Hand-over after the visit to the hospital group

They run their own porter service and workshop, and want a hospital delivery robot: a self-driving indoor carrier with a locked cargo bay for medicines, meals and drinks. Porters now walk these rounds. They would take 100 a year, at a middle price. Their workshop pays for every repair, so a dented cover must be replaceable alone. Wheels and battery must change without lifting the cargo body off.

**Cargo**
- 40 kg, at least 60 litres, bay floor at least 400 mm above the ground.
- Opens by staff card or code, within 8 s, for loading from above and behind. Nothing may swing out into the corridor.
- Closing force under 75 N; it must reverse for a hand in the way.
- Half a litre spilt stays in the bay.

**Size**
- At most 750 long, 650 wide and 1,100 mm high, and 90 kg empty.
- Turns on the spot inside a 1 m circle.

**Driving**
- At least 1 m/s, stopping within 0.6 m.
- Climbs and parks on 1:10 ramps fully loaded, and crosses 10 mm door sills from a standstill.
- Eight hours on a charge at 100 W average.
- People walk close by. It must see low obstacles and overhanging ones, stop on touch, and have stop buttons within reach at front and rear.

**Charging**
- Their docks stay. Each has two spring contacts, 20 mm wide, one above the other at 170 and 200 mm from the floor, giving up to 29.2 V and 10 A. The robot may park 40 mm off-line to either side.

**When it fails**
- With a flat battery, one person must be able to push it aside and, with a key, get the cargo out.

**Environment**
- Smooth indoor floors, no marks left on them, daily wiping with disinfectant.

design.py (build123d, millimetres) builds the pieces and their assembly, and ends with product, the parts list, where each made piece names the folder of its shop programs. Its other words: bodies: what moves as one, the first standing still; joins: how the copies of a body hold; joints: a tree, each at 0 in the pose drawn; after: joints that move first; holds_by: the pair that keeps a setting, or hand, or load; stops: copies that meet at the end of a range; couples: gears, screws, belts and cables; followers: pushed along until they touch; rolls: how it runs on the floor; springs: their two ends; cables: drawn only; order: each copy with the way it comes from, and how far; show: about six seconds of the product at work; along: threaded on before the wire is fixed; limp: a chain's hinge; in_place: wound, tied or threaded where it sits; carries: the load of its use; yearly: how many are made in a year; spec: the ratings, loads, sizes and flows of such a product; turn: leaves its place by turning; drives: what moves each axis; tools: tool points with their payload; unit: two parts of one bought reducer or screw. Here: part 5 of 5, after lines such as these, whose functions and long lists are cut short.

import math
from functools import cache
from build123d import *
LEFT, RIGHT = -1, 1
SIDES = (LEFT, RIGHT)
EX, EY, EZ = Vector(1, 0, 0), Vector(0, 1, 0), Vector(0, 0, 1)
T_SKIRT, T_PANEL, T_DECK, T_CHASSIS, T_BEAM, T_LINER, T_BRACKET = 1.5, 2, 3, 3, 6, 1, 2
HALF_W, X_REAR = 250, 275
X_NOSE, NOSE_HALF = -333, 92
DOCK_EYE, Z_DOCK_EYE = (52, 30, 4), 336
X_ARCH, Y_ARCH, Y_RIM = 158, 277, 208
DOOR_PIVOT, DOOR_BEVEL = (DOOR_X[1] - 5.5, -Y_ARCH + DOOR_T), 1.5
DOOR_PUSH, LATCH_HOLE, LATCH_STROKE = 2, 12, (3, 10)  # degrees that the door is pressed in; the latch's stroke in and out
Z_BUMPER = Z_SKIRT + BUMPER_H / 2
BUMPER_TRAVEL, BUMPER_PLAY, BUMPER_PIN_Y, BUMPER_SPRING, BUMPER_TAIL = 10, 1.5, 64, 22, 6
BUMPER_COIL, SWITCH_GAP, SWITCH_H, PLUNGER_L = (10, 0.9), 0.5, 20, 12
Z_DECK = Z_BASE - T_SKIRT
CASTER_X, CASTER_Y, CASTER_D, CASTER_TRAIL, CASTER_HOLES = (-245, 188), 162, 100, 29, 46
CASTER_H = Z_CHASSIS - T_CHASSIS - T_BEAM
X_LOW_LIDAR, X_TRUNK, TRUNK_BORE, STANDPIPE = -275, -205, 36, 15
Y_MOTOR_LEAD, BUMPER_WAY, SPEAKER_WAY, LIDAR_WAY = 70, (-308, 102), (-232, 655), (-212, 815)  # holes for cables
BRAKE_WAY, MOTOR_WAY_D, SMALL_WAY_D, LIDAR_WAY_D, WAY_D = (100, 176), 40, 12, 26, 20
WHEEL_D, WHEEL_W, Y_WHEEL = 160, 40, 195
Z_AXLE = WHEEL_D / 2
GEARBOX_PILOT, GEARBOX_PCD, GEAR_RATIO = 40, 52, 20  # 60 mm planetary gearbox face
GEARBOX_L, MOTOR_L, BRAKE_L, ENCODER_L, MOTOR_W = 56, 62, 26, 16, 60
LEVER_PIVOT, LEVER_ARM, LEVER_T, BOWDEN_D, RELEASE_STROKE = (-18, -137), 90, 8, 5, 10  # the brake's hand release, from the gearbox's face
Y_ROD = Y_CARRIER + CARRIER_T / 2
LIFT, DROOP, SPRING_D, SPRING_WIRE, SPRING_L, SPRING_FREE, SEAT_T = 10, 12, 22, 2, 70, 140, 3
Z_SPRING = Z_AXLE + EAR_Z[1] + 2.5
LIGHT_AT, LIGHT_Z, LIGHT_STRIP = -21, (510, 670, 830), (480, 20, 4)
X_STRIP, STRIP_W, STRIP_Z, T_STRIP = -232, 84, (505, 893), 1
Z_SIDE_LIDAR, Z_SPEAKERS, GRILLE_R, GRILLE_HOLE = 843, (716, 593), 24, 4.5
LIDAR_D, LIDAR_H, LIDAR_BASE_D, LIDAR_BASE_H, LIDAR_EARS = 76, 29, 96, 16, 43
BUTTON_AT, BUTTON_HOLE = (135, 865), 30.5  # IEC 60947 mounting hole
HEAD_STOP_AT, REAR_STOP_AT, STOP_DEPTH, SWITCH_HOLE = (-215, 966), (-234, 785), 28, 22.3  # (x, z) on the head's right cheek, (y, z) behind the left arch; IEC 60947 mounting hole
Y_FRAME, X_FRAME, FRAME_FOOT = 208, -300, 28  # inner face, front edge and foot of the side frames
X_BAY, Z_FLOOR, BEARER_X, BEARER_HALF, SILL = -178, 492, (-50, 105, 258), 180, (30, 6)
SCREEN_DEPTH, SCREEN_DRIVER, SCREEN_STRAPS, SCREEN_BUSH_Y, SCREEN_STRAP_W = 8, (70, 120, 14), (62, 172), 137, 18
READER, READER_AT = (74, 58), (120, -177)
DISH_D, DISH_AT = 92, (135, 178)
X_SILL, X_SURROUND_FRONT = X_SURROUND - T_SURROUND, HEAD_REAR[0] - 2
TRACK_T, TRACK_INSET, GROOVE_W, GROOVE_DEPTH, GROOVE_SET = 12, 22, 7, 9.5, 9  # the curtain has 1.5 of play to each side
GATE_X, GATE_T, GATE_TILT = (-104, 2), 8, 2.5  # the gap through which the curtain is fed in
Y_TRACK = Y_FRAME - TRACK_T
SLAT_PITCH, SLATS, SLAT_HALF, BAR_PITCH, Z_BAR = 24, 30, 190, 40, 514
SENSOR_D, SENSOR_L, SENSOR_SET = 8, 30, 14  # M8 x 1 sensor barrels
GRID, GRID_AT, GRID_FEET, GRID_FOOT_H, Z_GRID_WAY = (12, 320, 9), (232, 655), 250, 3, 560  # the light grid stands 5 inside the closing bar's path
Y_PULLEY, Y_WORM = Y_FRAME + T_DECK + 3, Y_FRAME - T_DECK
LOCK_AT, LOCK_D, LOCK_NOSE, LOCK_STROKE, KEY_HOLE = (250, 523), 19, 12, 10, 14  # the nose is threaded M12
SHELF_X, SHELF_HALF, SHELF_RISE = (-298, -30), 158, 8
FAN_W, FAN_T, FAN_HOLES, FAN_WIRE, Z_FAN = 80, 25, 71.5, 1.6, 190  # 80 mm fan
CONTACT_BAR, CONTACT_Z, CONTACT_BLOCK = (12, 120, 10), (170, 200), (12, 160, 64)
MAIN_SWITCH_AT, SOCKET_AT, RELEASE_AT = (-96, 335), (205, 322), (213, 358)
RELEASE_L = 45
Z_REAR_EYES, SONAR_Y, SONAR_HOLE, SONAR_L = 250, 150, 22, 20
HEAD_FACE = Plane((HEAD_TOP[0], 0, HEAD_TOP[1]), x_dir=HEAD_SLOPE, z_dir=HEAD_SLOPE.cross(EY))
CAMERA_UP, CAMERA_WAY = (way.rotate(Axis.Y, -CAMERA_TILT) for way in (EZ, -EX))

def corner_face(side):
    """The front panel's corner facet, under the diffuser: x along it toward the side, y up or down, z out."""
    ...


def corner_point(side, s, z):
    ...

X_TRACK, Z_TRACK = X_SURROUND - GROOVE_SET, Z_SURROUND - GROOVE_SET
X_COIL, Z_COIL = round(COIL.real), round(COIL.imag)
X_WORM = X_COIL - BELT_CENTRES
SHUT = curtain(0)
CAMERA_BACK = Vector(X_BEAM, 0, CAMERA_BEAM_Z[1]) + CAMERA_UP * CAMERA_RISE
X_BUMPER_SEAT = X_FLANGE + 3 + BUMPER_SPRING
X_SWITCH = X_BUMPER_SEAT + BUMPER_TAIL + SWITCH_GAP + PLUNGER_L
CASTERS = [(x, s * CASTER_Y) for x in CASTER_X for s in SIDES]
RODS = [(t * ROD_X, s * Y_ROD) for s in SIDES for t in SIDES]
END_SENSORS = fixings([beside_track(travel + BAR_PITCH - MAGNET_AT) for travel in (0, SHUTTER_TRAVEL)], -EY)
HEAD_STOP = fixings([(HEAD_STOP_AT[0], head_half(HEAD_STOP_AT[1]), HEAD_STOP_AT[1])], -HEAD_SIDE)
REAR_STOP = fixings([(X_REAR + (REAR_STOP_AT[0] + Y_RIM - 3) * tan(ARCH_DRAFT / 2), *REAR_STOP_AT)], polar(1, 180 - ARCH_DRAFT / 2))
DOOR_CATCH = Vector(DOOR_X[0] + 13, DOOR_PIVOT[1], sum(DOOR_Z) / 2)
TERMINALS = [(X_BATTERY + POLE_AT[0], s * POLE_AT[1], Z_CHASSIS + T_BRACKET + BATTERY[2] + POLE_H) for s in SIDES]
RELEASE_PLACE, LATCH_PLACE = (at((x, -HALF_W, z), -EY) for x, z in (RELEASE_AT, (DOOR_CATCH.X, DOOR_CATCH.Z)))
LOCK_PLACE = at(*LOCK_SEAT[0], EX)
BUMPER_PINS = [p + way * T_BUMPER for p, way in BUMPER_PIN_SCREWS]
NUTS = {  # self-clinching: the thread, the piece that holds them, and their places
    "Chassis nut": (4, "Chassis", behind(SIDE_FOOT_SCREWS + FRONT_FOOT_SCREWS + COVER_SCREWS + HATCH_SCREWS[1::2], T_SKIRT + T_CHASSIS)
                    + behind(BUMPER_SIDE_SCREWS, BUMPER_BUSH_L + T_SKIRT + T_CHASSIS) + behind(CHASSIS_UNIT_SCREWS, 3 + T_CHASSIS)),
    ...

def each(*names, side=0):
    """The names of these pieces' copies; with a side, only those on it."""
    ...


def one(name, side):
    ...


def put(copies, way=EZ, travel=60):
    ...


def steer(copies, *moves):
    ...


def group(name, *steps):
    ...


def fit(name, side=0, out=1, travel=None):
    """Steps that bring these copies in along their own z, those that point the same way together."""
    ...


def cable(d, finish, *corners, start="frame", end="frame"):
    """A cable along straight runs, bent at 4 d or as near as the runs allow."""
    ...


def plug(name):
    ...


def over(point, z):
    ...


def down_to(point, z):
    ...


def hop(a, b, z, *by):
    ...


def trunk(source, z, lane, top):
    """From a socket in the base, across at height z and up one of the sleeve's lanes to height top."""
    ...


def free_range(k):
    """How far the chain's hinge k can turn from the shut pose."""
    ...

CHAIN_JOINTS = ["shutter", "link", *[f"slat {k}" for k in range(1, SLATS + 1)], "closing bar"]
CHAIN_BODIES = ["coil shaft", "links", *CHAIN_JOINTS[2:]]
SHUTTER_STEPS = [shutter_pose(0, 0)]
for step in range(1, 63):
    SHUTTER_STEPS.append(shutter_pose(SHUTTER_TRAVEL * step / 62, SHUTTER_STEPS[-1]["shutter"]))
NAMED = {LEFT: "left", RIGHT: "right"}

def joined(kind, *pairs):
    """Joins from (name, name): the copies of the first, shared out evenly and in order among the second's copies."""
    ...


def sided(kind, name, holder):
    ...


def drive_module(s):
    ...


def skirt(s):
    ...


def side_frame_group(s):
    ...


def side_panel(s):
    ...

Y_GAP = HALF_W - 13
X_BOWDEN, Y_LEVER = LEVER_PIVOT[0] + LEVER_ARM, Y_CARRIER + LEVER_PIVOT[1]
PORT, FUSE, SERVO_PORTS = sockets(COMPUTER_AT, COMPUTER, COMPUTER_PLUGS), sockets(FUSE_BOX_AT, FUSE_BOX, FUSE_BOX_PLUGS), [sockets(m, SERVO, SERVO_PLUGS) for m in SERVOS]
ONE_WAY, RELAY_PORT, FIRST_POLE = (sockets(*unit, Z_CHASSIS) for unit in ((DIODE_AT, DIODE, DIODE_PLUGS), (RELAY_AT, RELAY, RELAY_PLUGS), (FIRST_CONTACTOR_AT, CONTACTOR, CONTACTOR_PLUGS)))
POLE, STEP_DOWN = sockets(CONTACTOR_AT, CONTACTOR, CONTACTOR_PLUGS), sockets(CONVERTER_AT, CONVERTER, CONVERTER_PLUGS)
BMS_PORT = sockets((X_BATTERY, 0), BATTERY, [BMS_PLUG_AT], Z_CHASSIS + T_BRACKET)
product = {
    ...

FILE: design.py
    "joins": [
        # Stitch welds under the chassis, spot welds on the skirts, stud welds on the panels and the head.
        *joined("weld", ("Caster beam", "Chassis"), ("Front bush", "Front panel"), ("Screen bush", "Head")), *sided("weld", "Cover ledge", "skirt"), *sided("weld", "Panel bush", "panel"), *sided("weld", "Panel stud", "panel"),
        *joined("press", ("Rod bush", "Wheel carrier"), *[(name, holder) for name, (_, holder, _) in NUTS.items()], ("Board standoff", "Shelf"), ("Front panel pin", "Cargo deck"), ("Terminal boot", "Battery"),
                ("Wheel bearing inner", "Wheel shaft"), ("Wheel bearing outer", "Bearing housing")),
        *sided("press", "Skirt nut", "skirt"), *sided("press", "Head nut", "panel"), *sided("press", "Strip nut", "panel"), *sided("press", "Coil bearing outer", "track"), *sided("press", "Gate nut", "frame"),
        *joined("glue", ("Tyre", "Wheel hub"), ("Bumper rubber", "Bumper carrier"), ("Battery pad", "Battery strap"), ("Drop stop", "Chassis"), ("Door frame", "Left pillar"), ("Door pin", "Door frame"),
                ("V insert", "Front panel"), ("Camera pane", "Front panel"), ("Diffuser", "Front panel"), ("Light strip", "Front panel"), ("Speaker", "Speaker strip"),
                ("Touch screen", "Head"), ("Card reader", "Head"), ("Antenna dish", "Head"), ("Antenna", "Antenna dish"), ("Bar magnet", "Closing bar"),
                ("Bar seal", "Closing bar"), ("Sill", "Bay liner"), ("Bay tray", "Bay liner"), ("Window seal", "Window")),
        ["Door magnet-1", "Door-1", "glue"], ["Dock sensor-1", "Front hatch-1", "glue"], ["Dock sensor-2", "Rear cover-1", "glue"],
        *sided("glue", "Window", "panel"), *sided("glue", "Reveal", "frame"), *sided("glue", "Reveal jamb", "frame"), *sided("glue", "Arch boss", "arch"),
        *joined("snap", ("Charging socket", "Left skirt"), ("Door latch", "Left skirt"), ("Rear sonar", "Rear cover")),
    ],
    "joints": [
        *[j for s, n in NAMED.items() for j in (
            {"name": f"{n} suspension", "type": "slide", "on": "frame", "moves": f"{n} carrier", "at": [0, s * Y_ROD, Z_AXLE], "axis": [0, 0, 1], "range": [-DROOP, LIFT], "holds_by": "load"},
            {"name": f"{n} wheel", "type": "hinge", "on": f"{n} carrier", "moves": f"{n} wheel", "at": [0, s * (Y_WHEEL + WHEEL_W / 2), Z_AXLE], "axis": [0, -1, 0]},
            {"name": f"{n} rotor", "type": "hinge", "on": f"{n} carrier", "moves": f"{n} rotor", "at": [0, s * Y_MOTOR_LEAD, Z_AXLE], "axis": [0, -1, 0]})],
        *[j for k, (x, y) in enumerate(CASTERS, 1) for j in (
            {"name": f"caster swivel {k}", "type": "hinge", "on": "frame", "moves": f"caster fork {k}", "at": [x, y, CASTER_H - 12], "axis": [0, 0, 1]},
            {"name": f"caster roll {k}", "type": "hinge", "on": f"caster fork {k}", "moves": f"caster wheel {k}", "at": [x + CASTER_TRAIL, y, CASTER_D / 2], "axis": [0, -1, 0]})],
        {"name": "bumper", "type": "slide", "on": "frame", "moves": "bumper", "at": [X_NOSE, 0, Z_BUMPER], "axis": [1, 0, 0], "range": [0, BUMPER_TRAVEL]},
        *[{"name": f"{n} plunger", "type": "slide", "on": "frame", "moves": f"{n} plunger", "at": [X_SWITCH, s * BUMPER_PIN_Y, Z_BUMPER], "axis": [1, 0, 0], "range": [0, BUMPER_TRAVEL]} for s, n in NAMED.items()],
        {"name": "door", "type": "hinge", "on": "frame", "moves": "door", "at": [*DOOR_PIVOT, DOOR_CATCH.Z], "axis": [0, 0, 1], "range": [-DOOR_PUSH, 93], "holds_by": each("Door magnet", "Door latch plunger")},
        {"name": "door latch", "type": "slide", "on": "frame", "moves": "latch plunger", "at": list(LATCH_PLACE.position), "axis": [0, -1, 0], "range": [-LATCH_STROKE[0], LATCH_STROKE[1]]},
        {"name": "brake release", "type": "slide", "on": "frame", "moves": "release knob", "at": list(RELEASE_PLACE.position), "axis": [0, -1, 0], "range": [0, RELEASE_STROKE], "after": {"door": 90},
         "holds_by": each("Brake release knob", "Brake release switch")},
        *[{"name": f"{n} brake lever", "type": "hinge", "on": f"{n} carrier", "moves": f"{n} brake lever", "at": [LEVER_PIVOT[0], s * Y_LEVER, Z_AXLE], "axis": [0, 0, s],
           "range": [0, math.degrees(RELEASE_STROKE / LEVER_ARM)]} for s, n in NAMED.items()],
        {"name": "lock", "type": "slide", "on": "frame", "moves": "bolt", "at": list(LOCK_PLACE.position), "axis": [0, 1, 0], "range": [0, LOCK_STROKE]},
        {"name": "shutter motor", "type": "hinge", "on": "frame", "moves": "motor pulley", "at": [X_WORM, Y_FRAME, Z_COIL], "axis": [0, -1, 0]},
        {"name": "shutter", "type": "hinge", "on": "frame", "moves": "coil shaft", "at": [X_COIL, 0, Z_COIL], "axis": [0, -1, 0], "range": [0, SHUTTER_STEPS[-1]["shutter"]], "after": {"lock": LOCK_STROKE}},
        *[{"name": name, "type": "hinge", "on": on, "moves": moves, "at": [p.real, 0, p.imag], "axis": [0, -1, 0], "limp": True, "range": free_range(k)}
          for k, (name, on, moves, p) in enumerate(zip(CHAIN_JOINTS[1:], CHAIN_BODIES, CHAIN_BODIES[1:], SHUT[1:]), 1)],
    ],
    "stops": [
        *[stop for s, n in NAMED.items() for stop in ({"joint": f"{n} suspension", "at": -DROOP, "between": [one("Wheel carrier", s), one("Drop stop", s)]},
                                                      {"joint": f"{n} suspension", "at": LIFT, "between": [one("Spring washer", s), one("Spring seat", s)]})],
        {"joint": "bumper", "at": 0, "between": ["Bumper pin-1", "Chassis-1"]}, {"joint": "bumper", "at": BUMPER_TRAVEL, "between": ["Bumper carrier-1", "Front skirt-1"]},
        {"joint": "door", "at": -DOOR_PUSH, "between": ["Door-1", "Door frame-1"]},
    ],
    "couples": [
        *[{"follows": f"{n} rotor", "drive": f"{n} wheel", "ratio": GEAR_RATIO, "between": [one("Motor rotor", s), one("Gearbox output", s)], "unit": True} for s, n in NAMED.items()],
        {"follows": "shutter motor", "drive": "shutter", "between": ["Motor pulley-1", "Coil pulley-1"], "belt": "Belt-1"},
        *[{"follows": f"{n} brake lever", "drive": "brake release", "ratio": math.degrees(1 / LEVER_ARM), "cable": True} for s, n in NAMED.items()],
    ],
    "followers": [
        *[{"joint": f"{n} plunger", "between": [one("Bumper switch plunger", s), one("Bumper pin", s)], "toward": -1} for s, n in NAMED.items()],
        {"joint": "door latch", "between": ["Door latch plunger-1", "Door magnet-1"], "toward": 1},
    ],
    "springs": [
        *[{"copy": f"Suspension spring-{k}", "from": [f"{NAMED[math.copysign(1, y)]} carrier", [x, y, Z_SPRING]], "to": ["frame", [x, y, Z_SPRING + SPRING_L]]} for k, (x, y) in enumerate(RODS, 1)],
        *[{"copy": f"Bumper spring-{k}", "from": ["bumper", [X_BUMPER_SEAT - BUMPER_SPRING, p.Y, p.Z]], "to": ["frame", [X_BUMPER_SEAT, p.Y, p.Z]]} for k, p in enumerate(BUMPER_PINS, 1)],
    ],
    "rolls": {"along": [-1, 0, 0], "wheels": [*[[f"{n} wheel", one("Tyre", s)] for s, n in NAMED.items()], *[[f"caster roll {k}", f"Caster wheel-{k}"] for k in range(1, 5)]]},
    "drives": [
        # The drives ramp at 1 m/s2 and stop at 1.5, in 0.5 m from full speed; without power the brakes give 2.0 empty, and the rear casters stay down to 2.2.
        # The brakes hold 150 N, the loaded robot on a 1:10 ramp. Sills are taken rolling, at 0.3 m/s.
        # Uphill the drives start at no more than 0.2 m/s2; down ramps they keep to 0.5 m/s, and backward to 0.1.
        # Lidars, camera and sonars slow the robot to 0.1 m/s before anything can touch it; it then stops in 6 of the bumper's 10 mm.
        *[{"joint": f"{n} wheel", "by": [one("Motor stator", s), one("Motor rotor", s)], "rated": 8, "peak": 16, "speed": 860, "brake": True} for s, n in NAMED.items()],
        # Motor and belt give this; the bridge's current limit holds it to 2.2 N m both ways, 34 to 48 N at the bar. It reverses when the light grid is cut or the motor slows.
        # Without power the key draws the bolt, and the bar is lifted by its grip.
        {"joint": "shutter", "by": ["Shutter motor-1", "Shutter motor output-1"], "rated": 7, "peak": 8, "speed": 120},
        {"joint": "lock", "by": ["Lock solenoid-1", "Lock bolt-1"], "rated": 4, "peak": 8, "speed": 80},
    ],
    "tools": [{"on": "Bay liner-1", "at": [(X_BAY + X_SILL) / 2, 0, Z_FLOOR], "payload_kg": 40}],
    "carries": [{"on": ["Bay liner-1"], "newtons": 400}],
    "spec": {"grams": 73000, "volts": 25.6, "watts": 100, "run_hours": 8},
    # Rails. Battery 25.6 V 40 Ah with its own 60 A fuse -> main switch -> fuse box, whose negative bus is the common return.
    #   The 24 V rail is the pack's own voltage, 20 to 29.2 V. The pack counts its charge and reports it on CAN, through the right drive's second socket; it holds the bus's second terminator.
    #   30 A -> two contactors in series -> two servo drives (7.5 A each, 15 A peak) -> one cable each for phases, brake and encoder.
    #   7.5 A -> converter, 12 V 6 A -> computer -> touch screen (with card reader), three lidars, camera, two sonars, four speakers, antenna.
    #   5 A -> base board, 24 V and its own 5 V -> lock, lights and fan (MOSFETs with 5 V gates), the drives' logic and CAN;
    #          its inputs are the end sensors, the light grid, both shutter buttons, both dock sensors and the charger's status.
    #          -> safety relay. Each of its two channels runs through both stop buttons and both bumper switches; it closes only if both contactors' mirror contacts show them open.
    #             Instant contacts -> the shutter's H-bridge (0.47 A), and the drives' quick-stop inputs.
    #             Contact delayed by 1 s -> both brakes (0.3 A each, switched by the drives), and, through the release knob's break contact, both contactors' coils (0.21 A each).
    #             After a stop the board switches the coils on again only when staff confirm it on the screen.
    #   The knob behind the door lifts both brakes by Bowden cables, with or without power.
    #   Charging bars and socket, 29.2 V 10 A -> diode module with its 15 A fuse -> battery, ahead of the main switch. Both are dead off the charger; on it, the robot doesn't drive.
    # Most cables hold several cores. They are tied to posts and frames every 150 mm; ties and lugs are left out
    "cables": [
        cable(6, "red", TERMINALS[0], over(TERMINALS[0], MAIN_SWITCH_AT[1]), (X_REAR - 30, MAIN_SWITCH_AT[0] + 6, MAIN_SWITCH_AT[1])),
        cable(6, "red", *[(x, MAIN_SWITCH_AT[0] - 6, MAIN_SWITCH_AT[1]) for x in (X_REAR - 30, -20)], *down_to(FUSE[0], MAIN_SWITCH_AT[1])),
        cable(6, "black", *hop(TERMINALS[1], FUSE[1], 345)),
        cable(8, "red", *hop(FUSE[8], FIRST_POLE[2], 250, (-60, 150))), cable(8, "red", *hop(FIRST_POLE[0], POLE[2], 230)),
        *[cable(7, "orange", *hop(POLE[k], ports[0], 256 + 8 * k)) for k, ports in enumerate(SERVO_PORTS)],
        *[cable(8, "orange", *hop((0, s * Y_MOTOR_LEAD, Z_AXLE + MOTOR_W / 2 + 4), ports[1], 274), start=f"{NAMED[s]} carrier") for s, ports in zip(SIDES, SERVO_PORTS)],
        *[cable(5, "grey", *hop(plug(f"{NAMED[s]} drive"), ports[2], 234 + 4 * s)) for s, ports in zip(SIDES, SERVO_PORTS)],
        cable(4, "grey", *hop(BMS_PORT[0], SERVO_PORTS[1][3], 328)),
        cable(5, "red", *hop(FUSE[3], STEP_DOWN[0], 206)), cable(5, "yellow", *hop(STEP_DOWN[1], PORT[11], 226, (-160, 12))),
        cable(5, "red", *hop(FUSE[2], plug("supply"), 214, (-160, 30))), cable(4, "grey", *hop(plug("computer"), PORT[10], 218)),
        cable(4, "blue", *hop(plug("first contactor"), FIRST_POLE[3], 222, (-24, 100))), cable(4, "blue", *hop(plug("second contactor"), POLE[3], 242)),
        cable(7, "yellow", *hop(plug("safety relay"), RELAY_PORT[0], 290)),
        *[cable(4, colour, (X_REAR - 4, s * 45, z), (250, s * 45, z), (250, s * 45, 316), (40, s * 45, 316), *down_to(end, 316)) for colour, s, z, end in zip(("black", "red"), SIDES[::-1], CONTACT_Z, (FUSE[5], ONE_WAY[1]))],

        cable(4, "red", ONE_WAY[2], over(ONE_WAY[2], 343), (60, MAIN_SWITCH_AT[0] + 4, 343), (X_REAR - 30, MAIN_SWITCH_AT[0] + 4, 343)), cable(4, "black", *hop(ONE_WAY[4], FUSE[4], 248)), cable(3, "grey", *hop(ONE_WAY[3], plug("charger"), 210)),
        cable(6, "black", *[(SOCKET_AT[0], y, SOCKET_AT[1]) for y in (24 - HALF_W, ONE_WAY[0][1])], *down_to(ONE_WAY[0], SOCKET_AT[1])),
        cable(3, "grey", *[(RELEASE_AT[0], y, RELEASE_AT[1] - 7) for y in (RELEASE_L - HALF_W, -165)], *down_to(plug("release"), RELEASE_AT[1] - 7)),
        *[cable(BOWDEN_D, "black", *[(x, s * y, z) for x, y, z in ((X_BOWDEN, Y_LEVER + LEVER_T / 2, Z_AXLE), (X_BOWDEN, 130, Z_AXLE), (*BRAKE_WAY, Z_AXLE + 10), (*BRAKE_WAY, 320), (135, 140, RELEASE_AT[1]))],
                *[(RELEASE_AT[0] + 3 * s, y, RELEASE_AT[1]) for y in (s * 140, 30 - HALF_W)], start=f"{n} brake lever", end="release knob") for s, n in NAMED.items()],
        cable(3, "black", (SHELF_X[0] - 12, -30, Z_FAN + FAN_W / 2), (SHELF_X[0] - 12, -30, 246), (-280, -82, 246), *down_to(plug("fan"), 246)),
        cable(3, "black", *[(x, 0, Z_DOCK_EYE) for x in (X_NOSE, -290)], (-270, -80, Z_DOCK_EYE), *down_to(plug("dock"), Z_DOCK_EYE)),
        cable(3, "black", *[(x, 0, Z_REAR_EYES) for x in (X_REAR, 250)], (250, 0, 330), *down_to(plug("rear dock"), 330)),
        *[cable(3, "black", *[(x, s * SONAR_Y, Z_REAR_EYES) for x in (X_REAR - SONAR_L, 238)], (238, s * SONAR_Y, 368), *down_to(PORT[7 + s], 368)) for s in SIDES],
        cable(4, "black", *hop((X_LOW_LIDAR, 20, Z_DECK - T_DECK - LIDAR_BASE_H), PORT[1], 300)),
        *[cable(3, "yellow", *[(X_SWITCH + 6, s * BUMPER_PIN_Y, z) for z in (Z_BUMPER + SWITCH_H / 2, 107)], *[(x, s * BUMPER_WAY[1], 107) for x in (X_SWITCH + 6, BUMPER_WAY[0])], (BUMPER_WAY[0], s * BUMPER_WAY[1], 283 + 2 * s),
                (-160, s * 82, 283 + 2 * s), *down_to(plug(f"{n} bumper"), 283 + 2 * s)) for s, n in NAMED.items()],
        cable(3, "blue", *trunk(plug("lock"), 358, 1, 650), (-219, 150, 650), (-219, 223, 650), (-195, 223, 600), *[(x, Y_GAP, z) for x, z in ((-195, 455), (225, 455), (225, LOCK_AT[1]), (LOCK_AT[0] - LOCK_D / 2, LOCK_AT[1]))]),
        cable(7, "black", *trunk(PORT[9], 320, 13, 930), *[HEAD_FACE.from_local_coords((u, 0, -18)) for u in (42, (sum(SCREEN_STRAPS) - SCREEN_DRIVER[0]) / 2)]),
        cable(3, "black", *[HEAD_FACE.from_local_coords(p) for p in ((READER_AT[0] - 25, READER_AT[1], -6), (READER_AT[0] - 25, READER_AT[1], -24), (40, -100, -24), (40, -100, -10))]),
        cable(2, "black", *trunk(PORT[7], 314, 12, 900), *[HEAD_FACE.from_local_coords(p) for p in ((40, DISH_AT[1], -20), (DISH_AT[0] - 10, DISH_AT[1], -20), (DISH_AT[0] - 10, DISH_AT[1], -8))]),
        cable(4, "black", *trunk(PORT[0], 310, 6, (CAMERA_BACK - CAMERA_WAY * 30).Z), CAMERA_BACK - CAMERA_WAY * 30, CAMERA_BACK),
        cable(5, "blue", *trunk(plug("shutter"), 292, 4, 720), *[(X_WORM, Y_WORM - 17, z) for z in (720, Z_COIL - 95)]),
        *[c for s, n in NAMED.items() for c in (
            cable(4, "black", *trunk(PORT[2 + (s > 0)], 325, 6 - 3 * s, LIDAR_WAY[1]), *[(LIDAR_WAY[0] - 3, s * y, LIDAR_WAY[1]) for y in (150, HALF_W - T_PANEL - LIDAR_BASE_H)]),
            cable(4, "grey", *trunk(PORT[4 + (s > 0)], 340, 6 - 4 * s, Z_SPEAKERS[1] - 5), *[(X_STRIP, s * y, Z_SPEAKERS[1] - 5) for y in (150, HALF_W - 18)]),
            cable(4, "grey", *[(X_STRIP, s * y, z) for y, z in ((HALF_W - 18, Z_SPEAKERS[1] + 5), (212, Z_SPEAKERS[1] + 5), (212, Z_SPEAKERS[0]), (HALF_W - 18, Z_SPEAKERS[0]))]),
            cable(3, "white", *trunk(plug(f"{n} light"), 304, 6 - s, 480), (X_FRAME - 18, s * 170, 480), *[corner_point(s, LIGHT_AT, 480) - corner_face(s).z_dir * d for d in (18, T_PANEL + LIGHT_STRIP[2])]),
            cable(3, "grey", *trunk(plug(f"{n} button"), 348 + 2 * s, 11 if s == LEFT else 0.5, LIDAR_WAY[1] + 4),
                  *[(x, s * y, LIDAR_WAY[1] + 4) for x, y in ((LIDAR_WAY[0] + 4, 150), (LIDAR_WAY[0] + 4, 222), (-150, 222), (-125, Y_GAP), (110, Y_GAP))],
                  *[(BUTTON_AT[0], s * y, BUTTON_AT[1]) for y in (Y_GAP, Y_ARCH - 18)]))],
        cable(3, "yellow", *trunk(plug("head stop"), 344, 7.5, 905), *[p + way * d for p, way in HEAD_STOP for d in (80, STOP_DEPTH)]),
        cable(3, "yellow", *trunk(plug("rear stop"), 353, 11.5, LIDAR_WAY[1] + 7), *[(x, -y, LIDAR_WAY[1] + z) for x, y, z in ((LIDAR_WAY[0], 150, 7), (LIDAR_WAY[0], 228, 7), (-150, 228, 11), (170, 228, 11))],
              *[p + way * d for p, way in REAR_STOP for d in (65, STOP_DEPTH)]),
        cable(3, "brown", *trunk(plug("shut"), 355, 8, 640), *[(x, -y, z) for x, y, z in ((-219, 150, 640), (-219, 223, 640), (-195, 223, 600), (-195, Y_GAP, 455), (215, Y_GAP, 455), (215, Y_GAP, END_SENSORS[0][0].Z))],
              *[END_SENSORS[0][0] - EY * d for d in (Y_GAP - Y_TRACK, SENSOR_L)]),
        cable(3, "brown", *trunk(plug("open"), 362, 0, LIDAR_WAY[1] - 6), *[(x, -y, z) for x, y, z in ((LIDAR_WAY[0] + 3, 150, LIDAR_WAY[1] - 6), (LIDAR_WAY[0] + 3, 228, LIDAR_WAY[1] - 6), (-175, 228, 840), (-20, Y_GAP, 915))],
              *[END_SENSORS[1][0] - EY * d for d in (Y_GAP - Y_TRACK, SENSOR_L)]),
        *[cable(3, "green", *trunk(plug(f"{n} beam"), 298 - 12 * (s > 0), 14 + (s < 0), 630), *[(x, s * y, z) for x, y, z in (
            (-224, 150, 630), (-224, 222, 630), (-203, 222, 590), (-203, Y_GAP, 447), (GRID_AT[0], 228, 447), (GRID_AT[0], 228, Z_GRID_WAY), (GRID_AT[0], Y_FRAME - GRID_FOOT_H, Z_GRID_WAY))]) for s, n in NAMED.items()],
    ],
    "order": [
        put("Chassis-1"), *fit("Chassis nut"), *fit("Tray nut"),
        put(each("Caster beam"), -EZ),
        *fit("Bumper grommet"), *fit("Brake grommet"), *fit("Motor grommet"),
        *[put([f"Caster {part}-{k}" for part in ("plate", "fork", "wheel")], -EZ) for k in range(1, 5)], *fit("Caster screw"),
        put(each("Bumper pin"), EX, 30), put(each("Bumper spring"), EX, 30),
        group("bumper switches", put("Bumper bracket-1"), fit("Bracket nut"), fit("Switch nut"), *[put(each("Bumper switch", "Bumper switch plunger", side=s), EZ, 70) for s in SIDES], fit("Switch screw")),
        steer("@bumper switches", EX * 14, EZ * -10, EX * 14, EZ * -60), *fit("Bracket screw"),
        put(each("Drop stop"), EZ, 10), *drive_module(LEFT), *drive_module(RIGHT),
        put(each("Guide rod"), EZ, 100), *fit("Rod foot screw"), *[put(each(name), EZ, 200) for name in ("Spring washer", "Suspension spring", "Spring seat", "Preload nut")],
        put("Battery tray-1"), group("battery", put("Battery-1"), fit("Terminal boot")), put("@battery"),
        group("battery strap", put("Battery strap-1"), put(each("Battery pad"), -EZ, 190)), put("@battery strap", EZ, 200), *fit("Battery screw"),
        put(each("Shelf spacer"), EZ, 10), group("shelf", put("Shelf-1"), put(each("Board standoff"), -EZ, 15), fit("Shelf nut"), put("Fan-1", -EX, 30), put("Fan guard-1", -EX, 10), fit("Fan screw")), put("@shelf"), *fit("Shelf screw"),
        put(each("Computer", "Servo drive", "Fuse box", "Contactor", "Safety relay", "Converter", "Charge diode", "Base board")), *fit("Unit screw"), *fit("Board screw"),
        put(each("Post")), *fit("Post screw"),
        group("lidar deck", put("Lidar deck-1"), fit("Lidar deck nut"), put("Low lidar-1", -EZ), fit("Low lidar screw")), put("@lidar deck"), put("Bulkhead-1"), *fit("Rod top screw"),
        *skirt(LEFT), *skirt(RIGHT), put("Front skirt-1", -EX), *fit("Skirt top screw"), *fit("Skirt foot screw"), *fit("Cover screw"),
        put(each("Waist post", "Cable sleeve")), group("cargo deck", put("Cargo deck-1"), fit("Cargo deck nut"), fit("Front panel pin", out=-1)), put("@cargo deck"), *fit("Body screw"),
        put(each("Floor bearer")), *fit("Bearer screw", travel=90),
        group("liner", put("Bay liner-1"), fit("Liner nut"), put("Sill-1", EZ, 20), put("Bay tray-1", EZ, 40)), put("@liner"),
        *side_frame_group(RIGHT), *fit("Liner screw", RIGHT),
        group("camera", put("Camera beam-1"), fit("Camera beam nut"), put("Depth camera-1", CAMERA_WAY, 20), fit("Camera screw")), put("@camera", -EX, 40), *fit("Camera beam screw", RIGHT),
        group("crankshaft", put("Coil shaft-1"), fit("Crank", LEFT, -1, 40), fit("Crank", RIGHT, 1, 60), fit("Crank set screw")), put("@crankshaft", -EY, 60),
        group("hood", put("Coil hood-1"), fit("Hood nut")), put("@hood", -EY, 420), *fit("Hood screw", RIGHT),
        *side_frame_group(LEFT), *[step for name in ("Liner screw", "Camera beam screw", "Hood screw") for step in fit(name, LEFT)],
        put(["Coil pulley-1", "Motor pulley-1"], EY, 30), *fit("Coil pulley screw", travel=35), *fit("Motor pulley screw"),
        {"put": ["Belt-1"], "in_place": "wound"},  # an endless belt, slipped over the flanges and tightened by the motor's slots
        put("Shutter surround-1", (EX + EZ).normalized(), 80), *fit("Surround screw"), *side_panel(LEFT), *side_panel(RIGHT),
        group("front panel", put("Front panel-1"), put(each("Front bush"), EX, 20), put("V insert-1", -EX, 10), put("Camera pane-1", -EX, 10),
              [step for s in SIDES for step in (put(one("Diffuser", s), corner_face(s).z_dir, 10), put(one("Light strip", s), -corner_face(s).z_dir, 10))]),
        steer("@front panel", EZ * 8, EX * -70), steer(each("Front bush screw"), EX * 14, EZ * 170),
        group("curtain", put("Closing bar-1"), put("Bar magnet-1", -EY, 15), put("Bar seal-1", -EZ, 15), [put(slat, EY, 2 * SLAT_HALF + 10) for slat in each("Slat")[::-1]],
              fit("Glide"), fit("Link"), fit("Lead roller"), fit("Glide pin", travel=25)),
        {"put": ["@curtain"], "in_place": "threaded"},  # fed flat from the front, bar first, through the open gates and down the grooves
        *fit("Crank pin", out=-1), *fit("Link screw"), {**put(each("Track gate"), -EX, 110), "turn": {"at": [GATE_X[1], 0, Z_TRACK + GROOVE_W / 2], "axis": [0, 1, 0], "angle": GATE_TILT}}, *fit("Gate screw"),
        group("head", put("Head-1"), put(each("Screen bush"), -HEAD_FACE.z_dir, 90), put(each("Touch screen", "Card reader"), -HEAD_FACE.z_dir, 90),
              put(each("Screen strap"), -HEAD_FACE.z_dir, 90), fit("Screen screw"),
              put("Antenna dish-1", HEAD_FACE.z_dir, 20), put("Antenna-1", -HEAD_FACE.z_dir, 90), fit("Stop button", RIGHT, travel=40), fit("Stop button nut", RIGHT, travel=35)),
        put("@head", EZ, 110), *fit("Head screw"),
        group("left pillar", put("Left pillar-1"), group("door", put("Door frame-1"), group("door leaf", put("Door-1"), put("Door magnet-1", EY, 10)), put("@door leaf", -EY, 20),
                                                       put("Door pin-1", -EZ, 25), put("Door pin-2", EZ, 25)), put("@door", EY, 90)),
        put("@left pillar", -EY, 90), put("Right pillar-1", EY, 90), *fit("Pillar screw"),
        group("rear cover", put("Rear cover-1"), group("contacts", put("Contact block-1"), put(each("Charging bar"), EX, 20), fit("Contact sleeve"), fit("Contact screw")), put("@contacts", EX, 20), fit("Block screw"),
              put(each("Main switch", "Rear sonar"), EX, 40), put("Ring nut-1", -EX, 40), put("Dock sensor-2", EX, 10)), put("@rear cover", EX, 50), *fit("Rear screw"),
        group("hatch", put("Front hatch-1"), put("Dock sensor-1", -EX, 10)), put("@hatch", -EX, 20), *fit("Hatch screw"),
        put("Bumper carrier-1", -EX, 200), *fit("Bumper pin screw"), *fit("Bumper bush"), *fit("Bumper slide screw"),
        {"put": ["Bumper rubber-1"], "in_place": "wound"},  # a flat strip, wrapped round the carrier and bonded
    ],
    "show": [
        {"move": {"roll": 450}, "seconds": 1.2}, {"light": True, "seconds": 0.2}, {"move": {"lock": LOCK_STROKE}, "seconds": 0.2},
        *[{"move": pose, "seconds": 0.04, "steady": True} for pose in SHUTTER_STEPS[1:]], {"light": True, "seconds": 0.6},
        *[{"move": pose, "seconds": 0.03, "steady": True} for pose in SHUTTER_STEPS[-2::-1]], {"move": {"lock": 0}, "seconds": 0.2},
        {"move": {"roll": 900}, "seconds": 1.2},
    ],
}
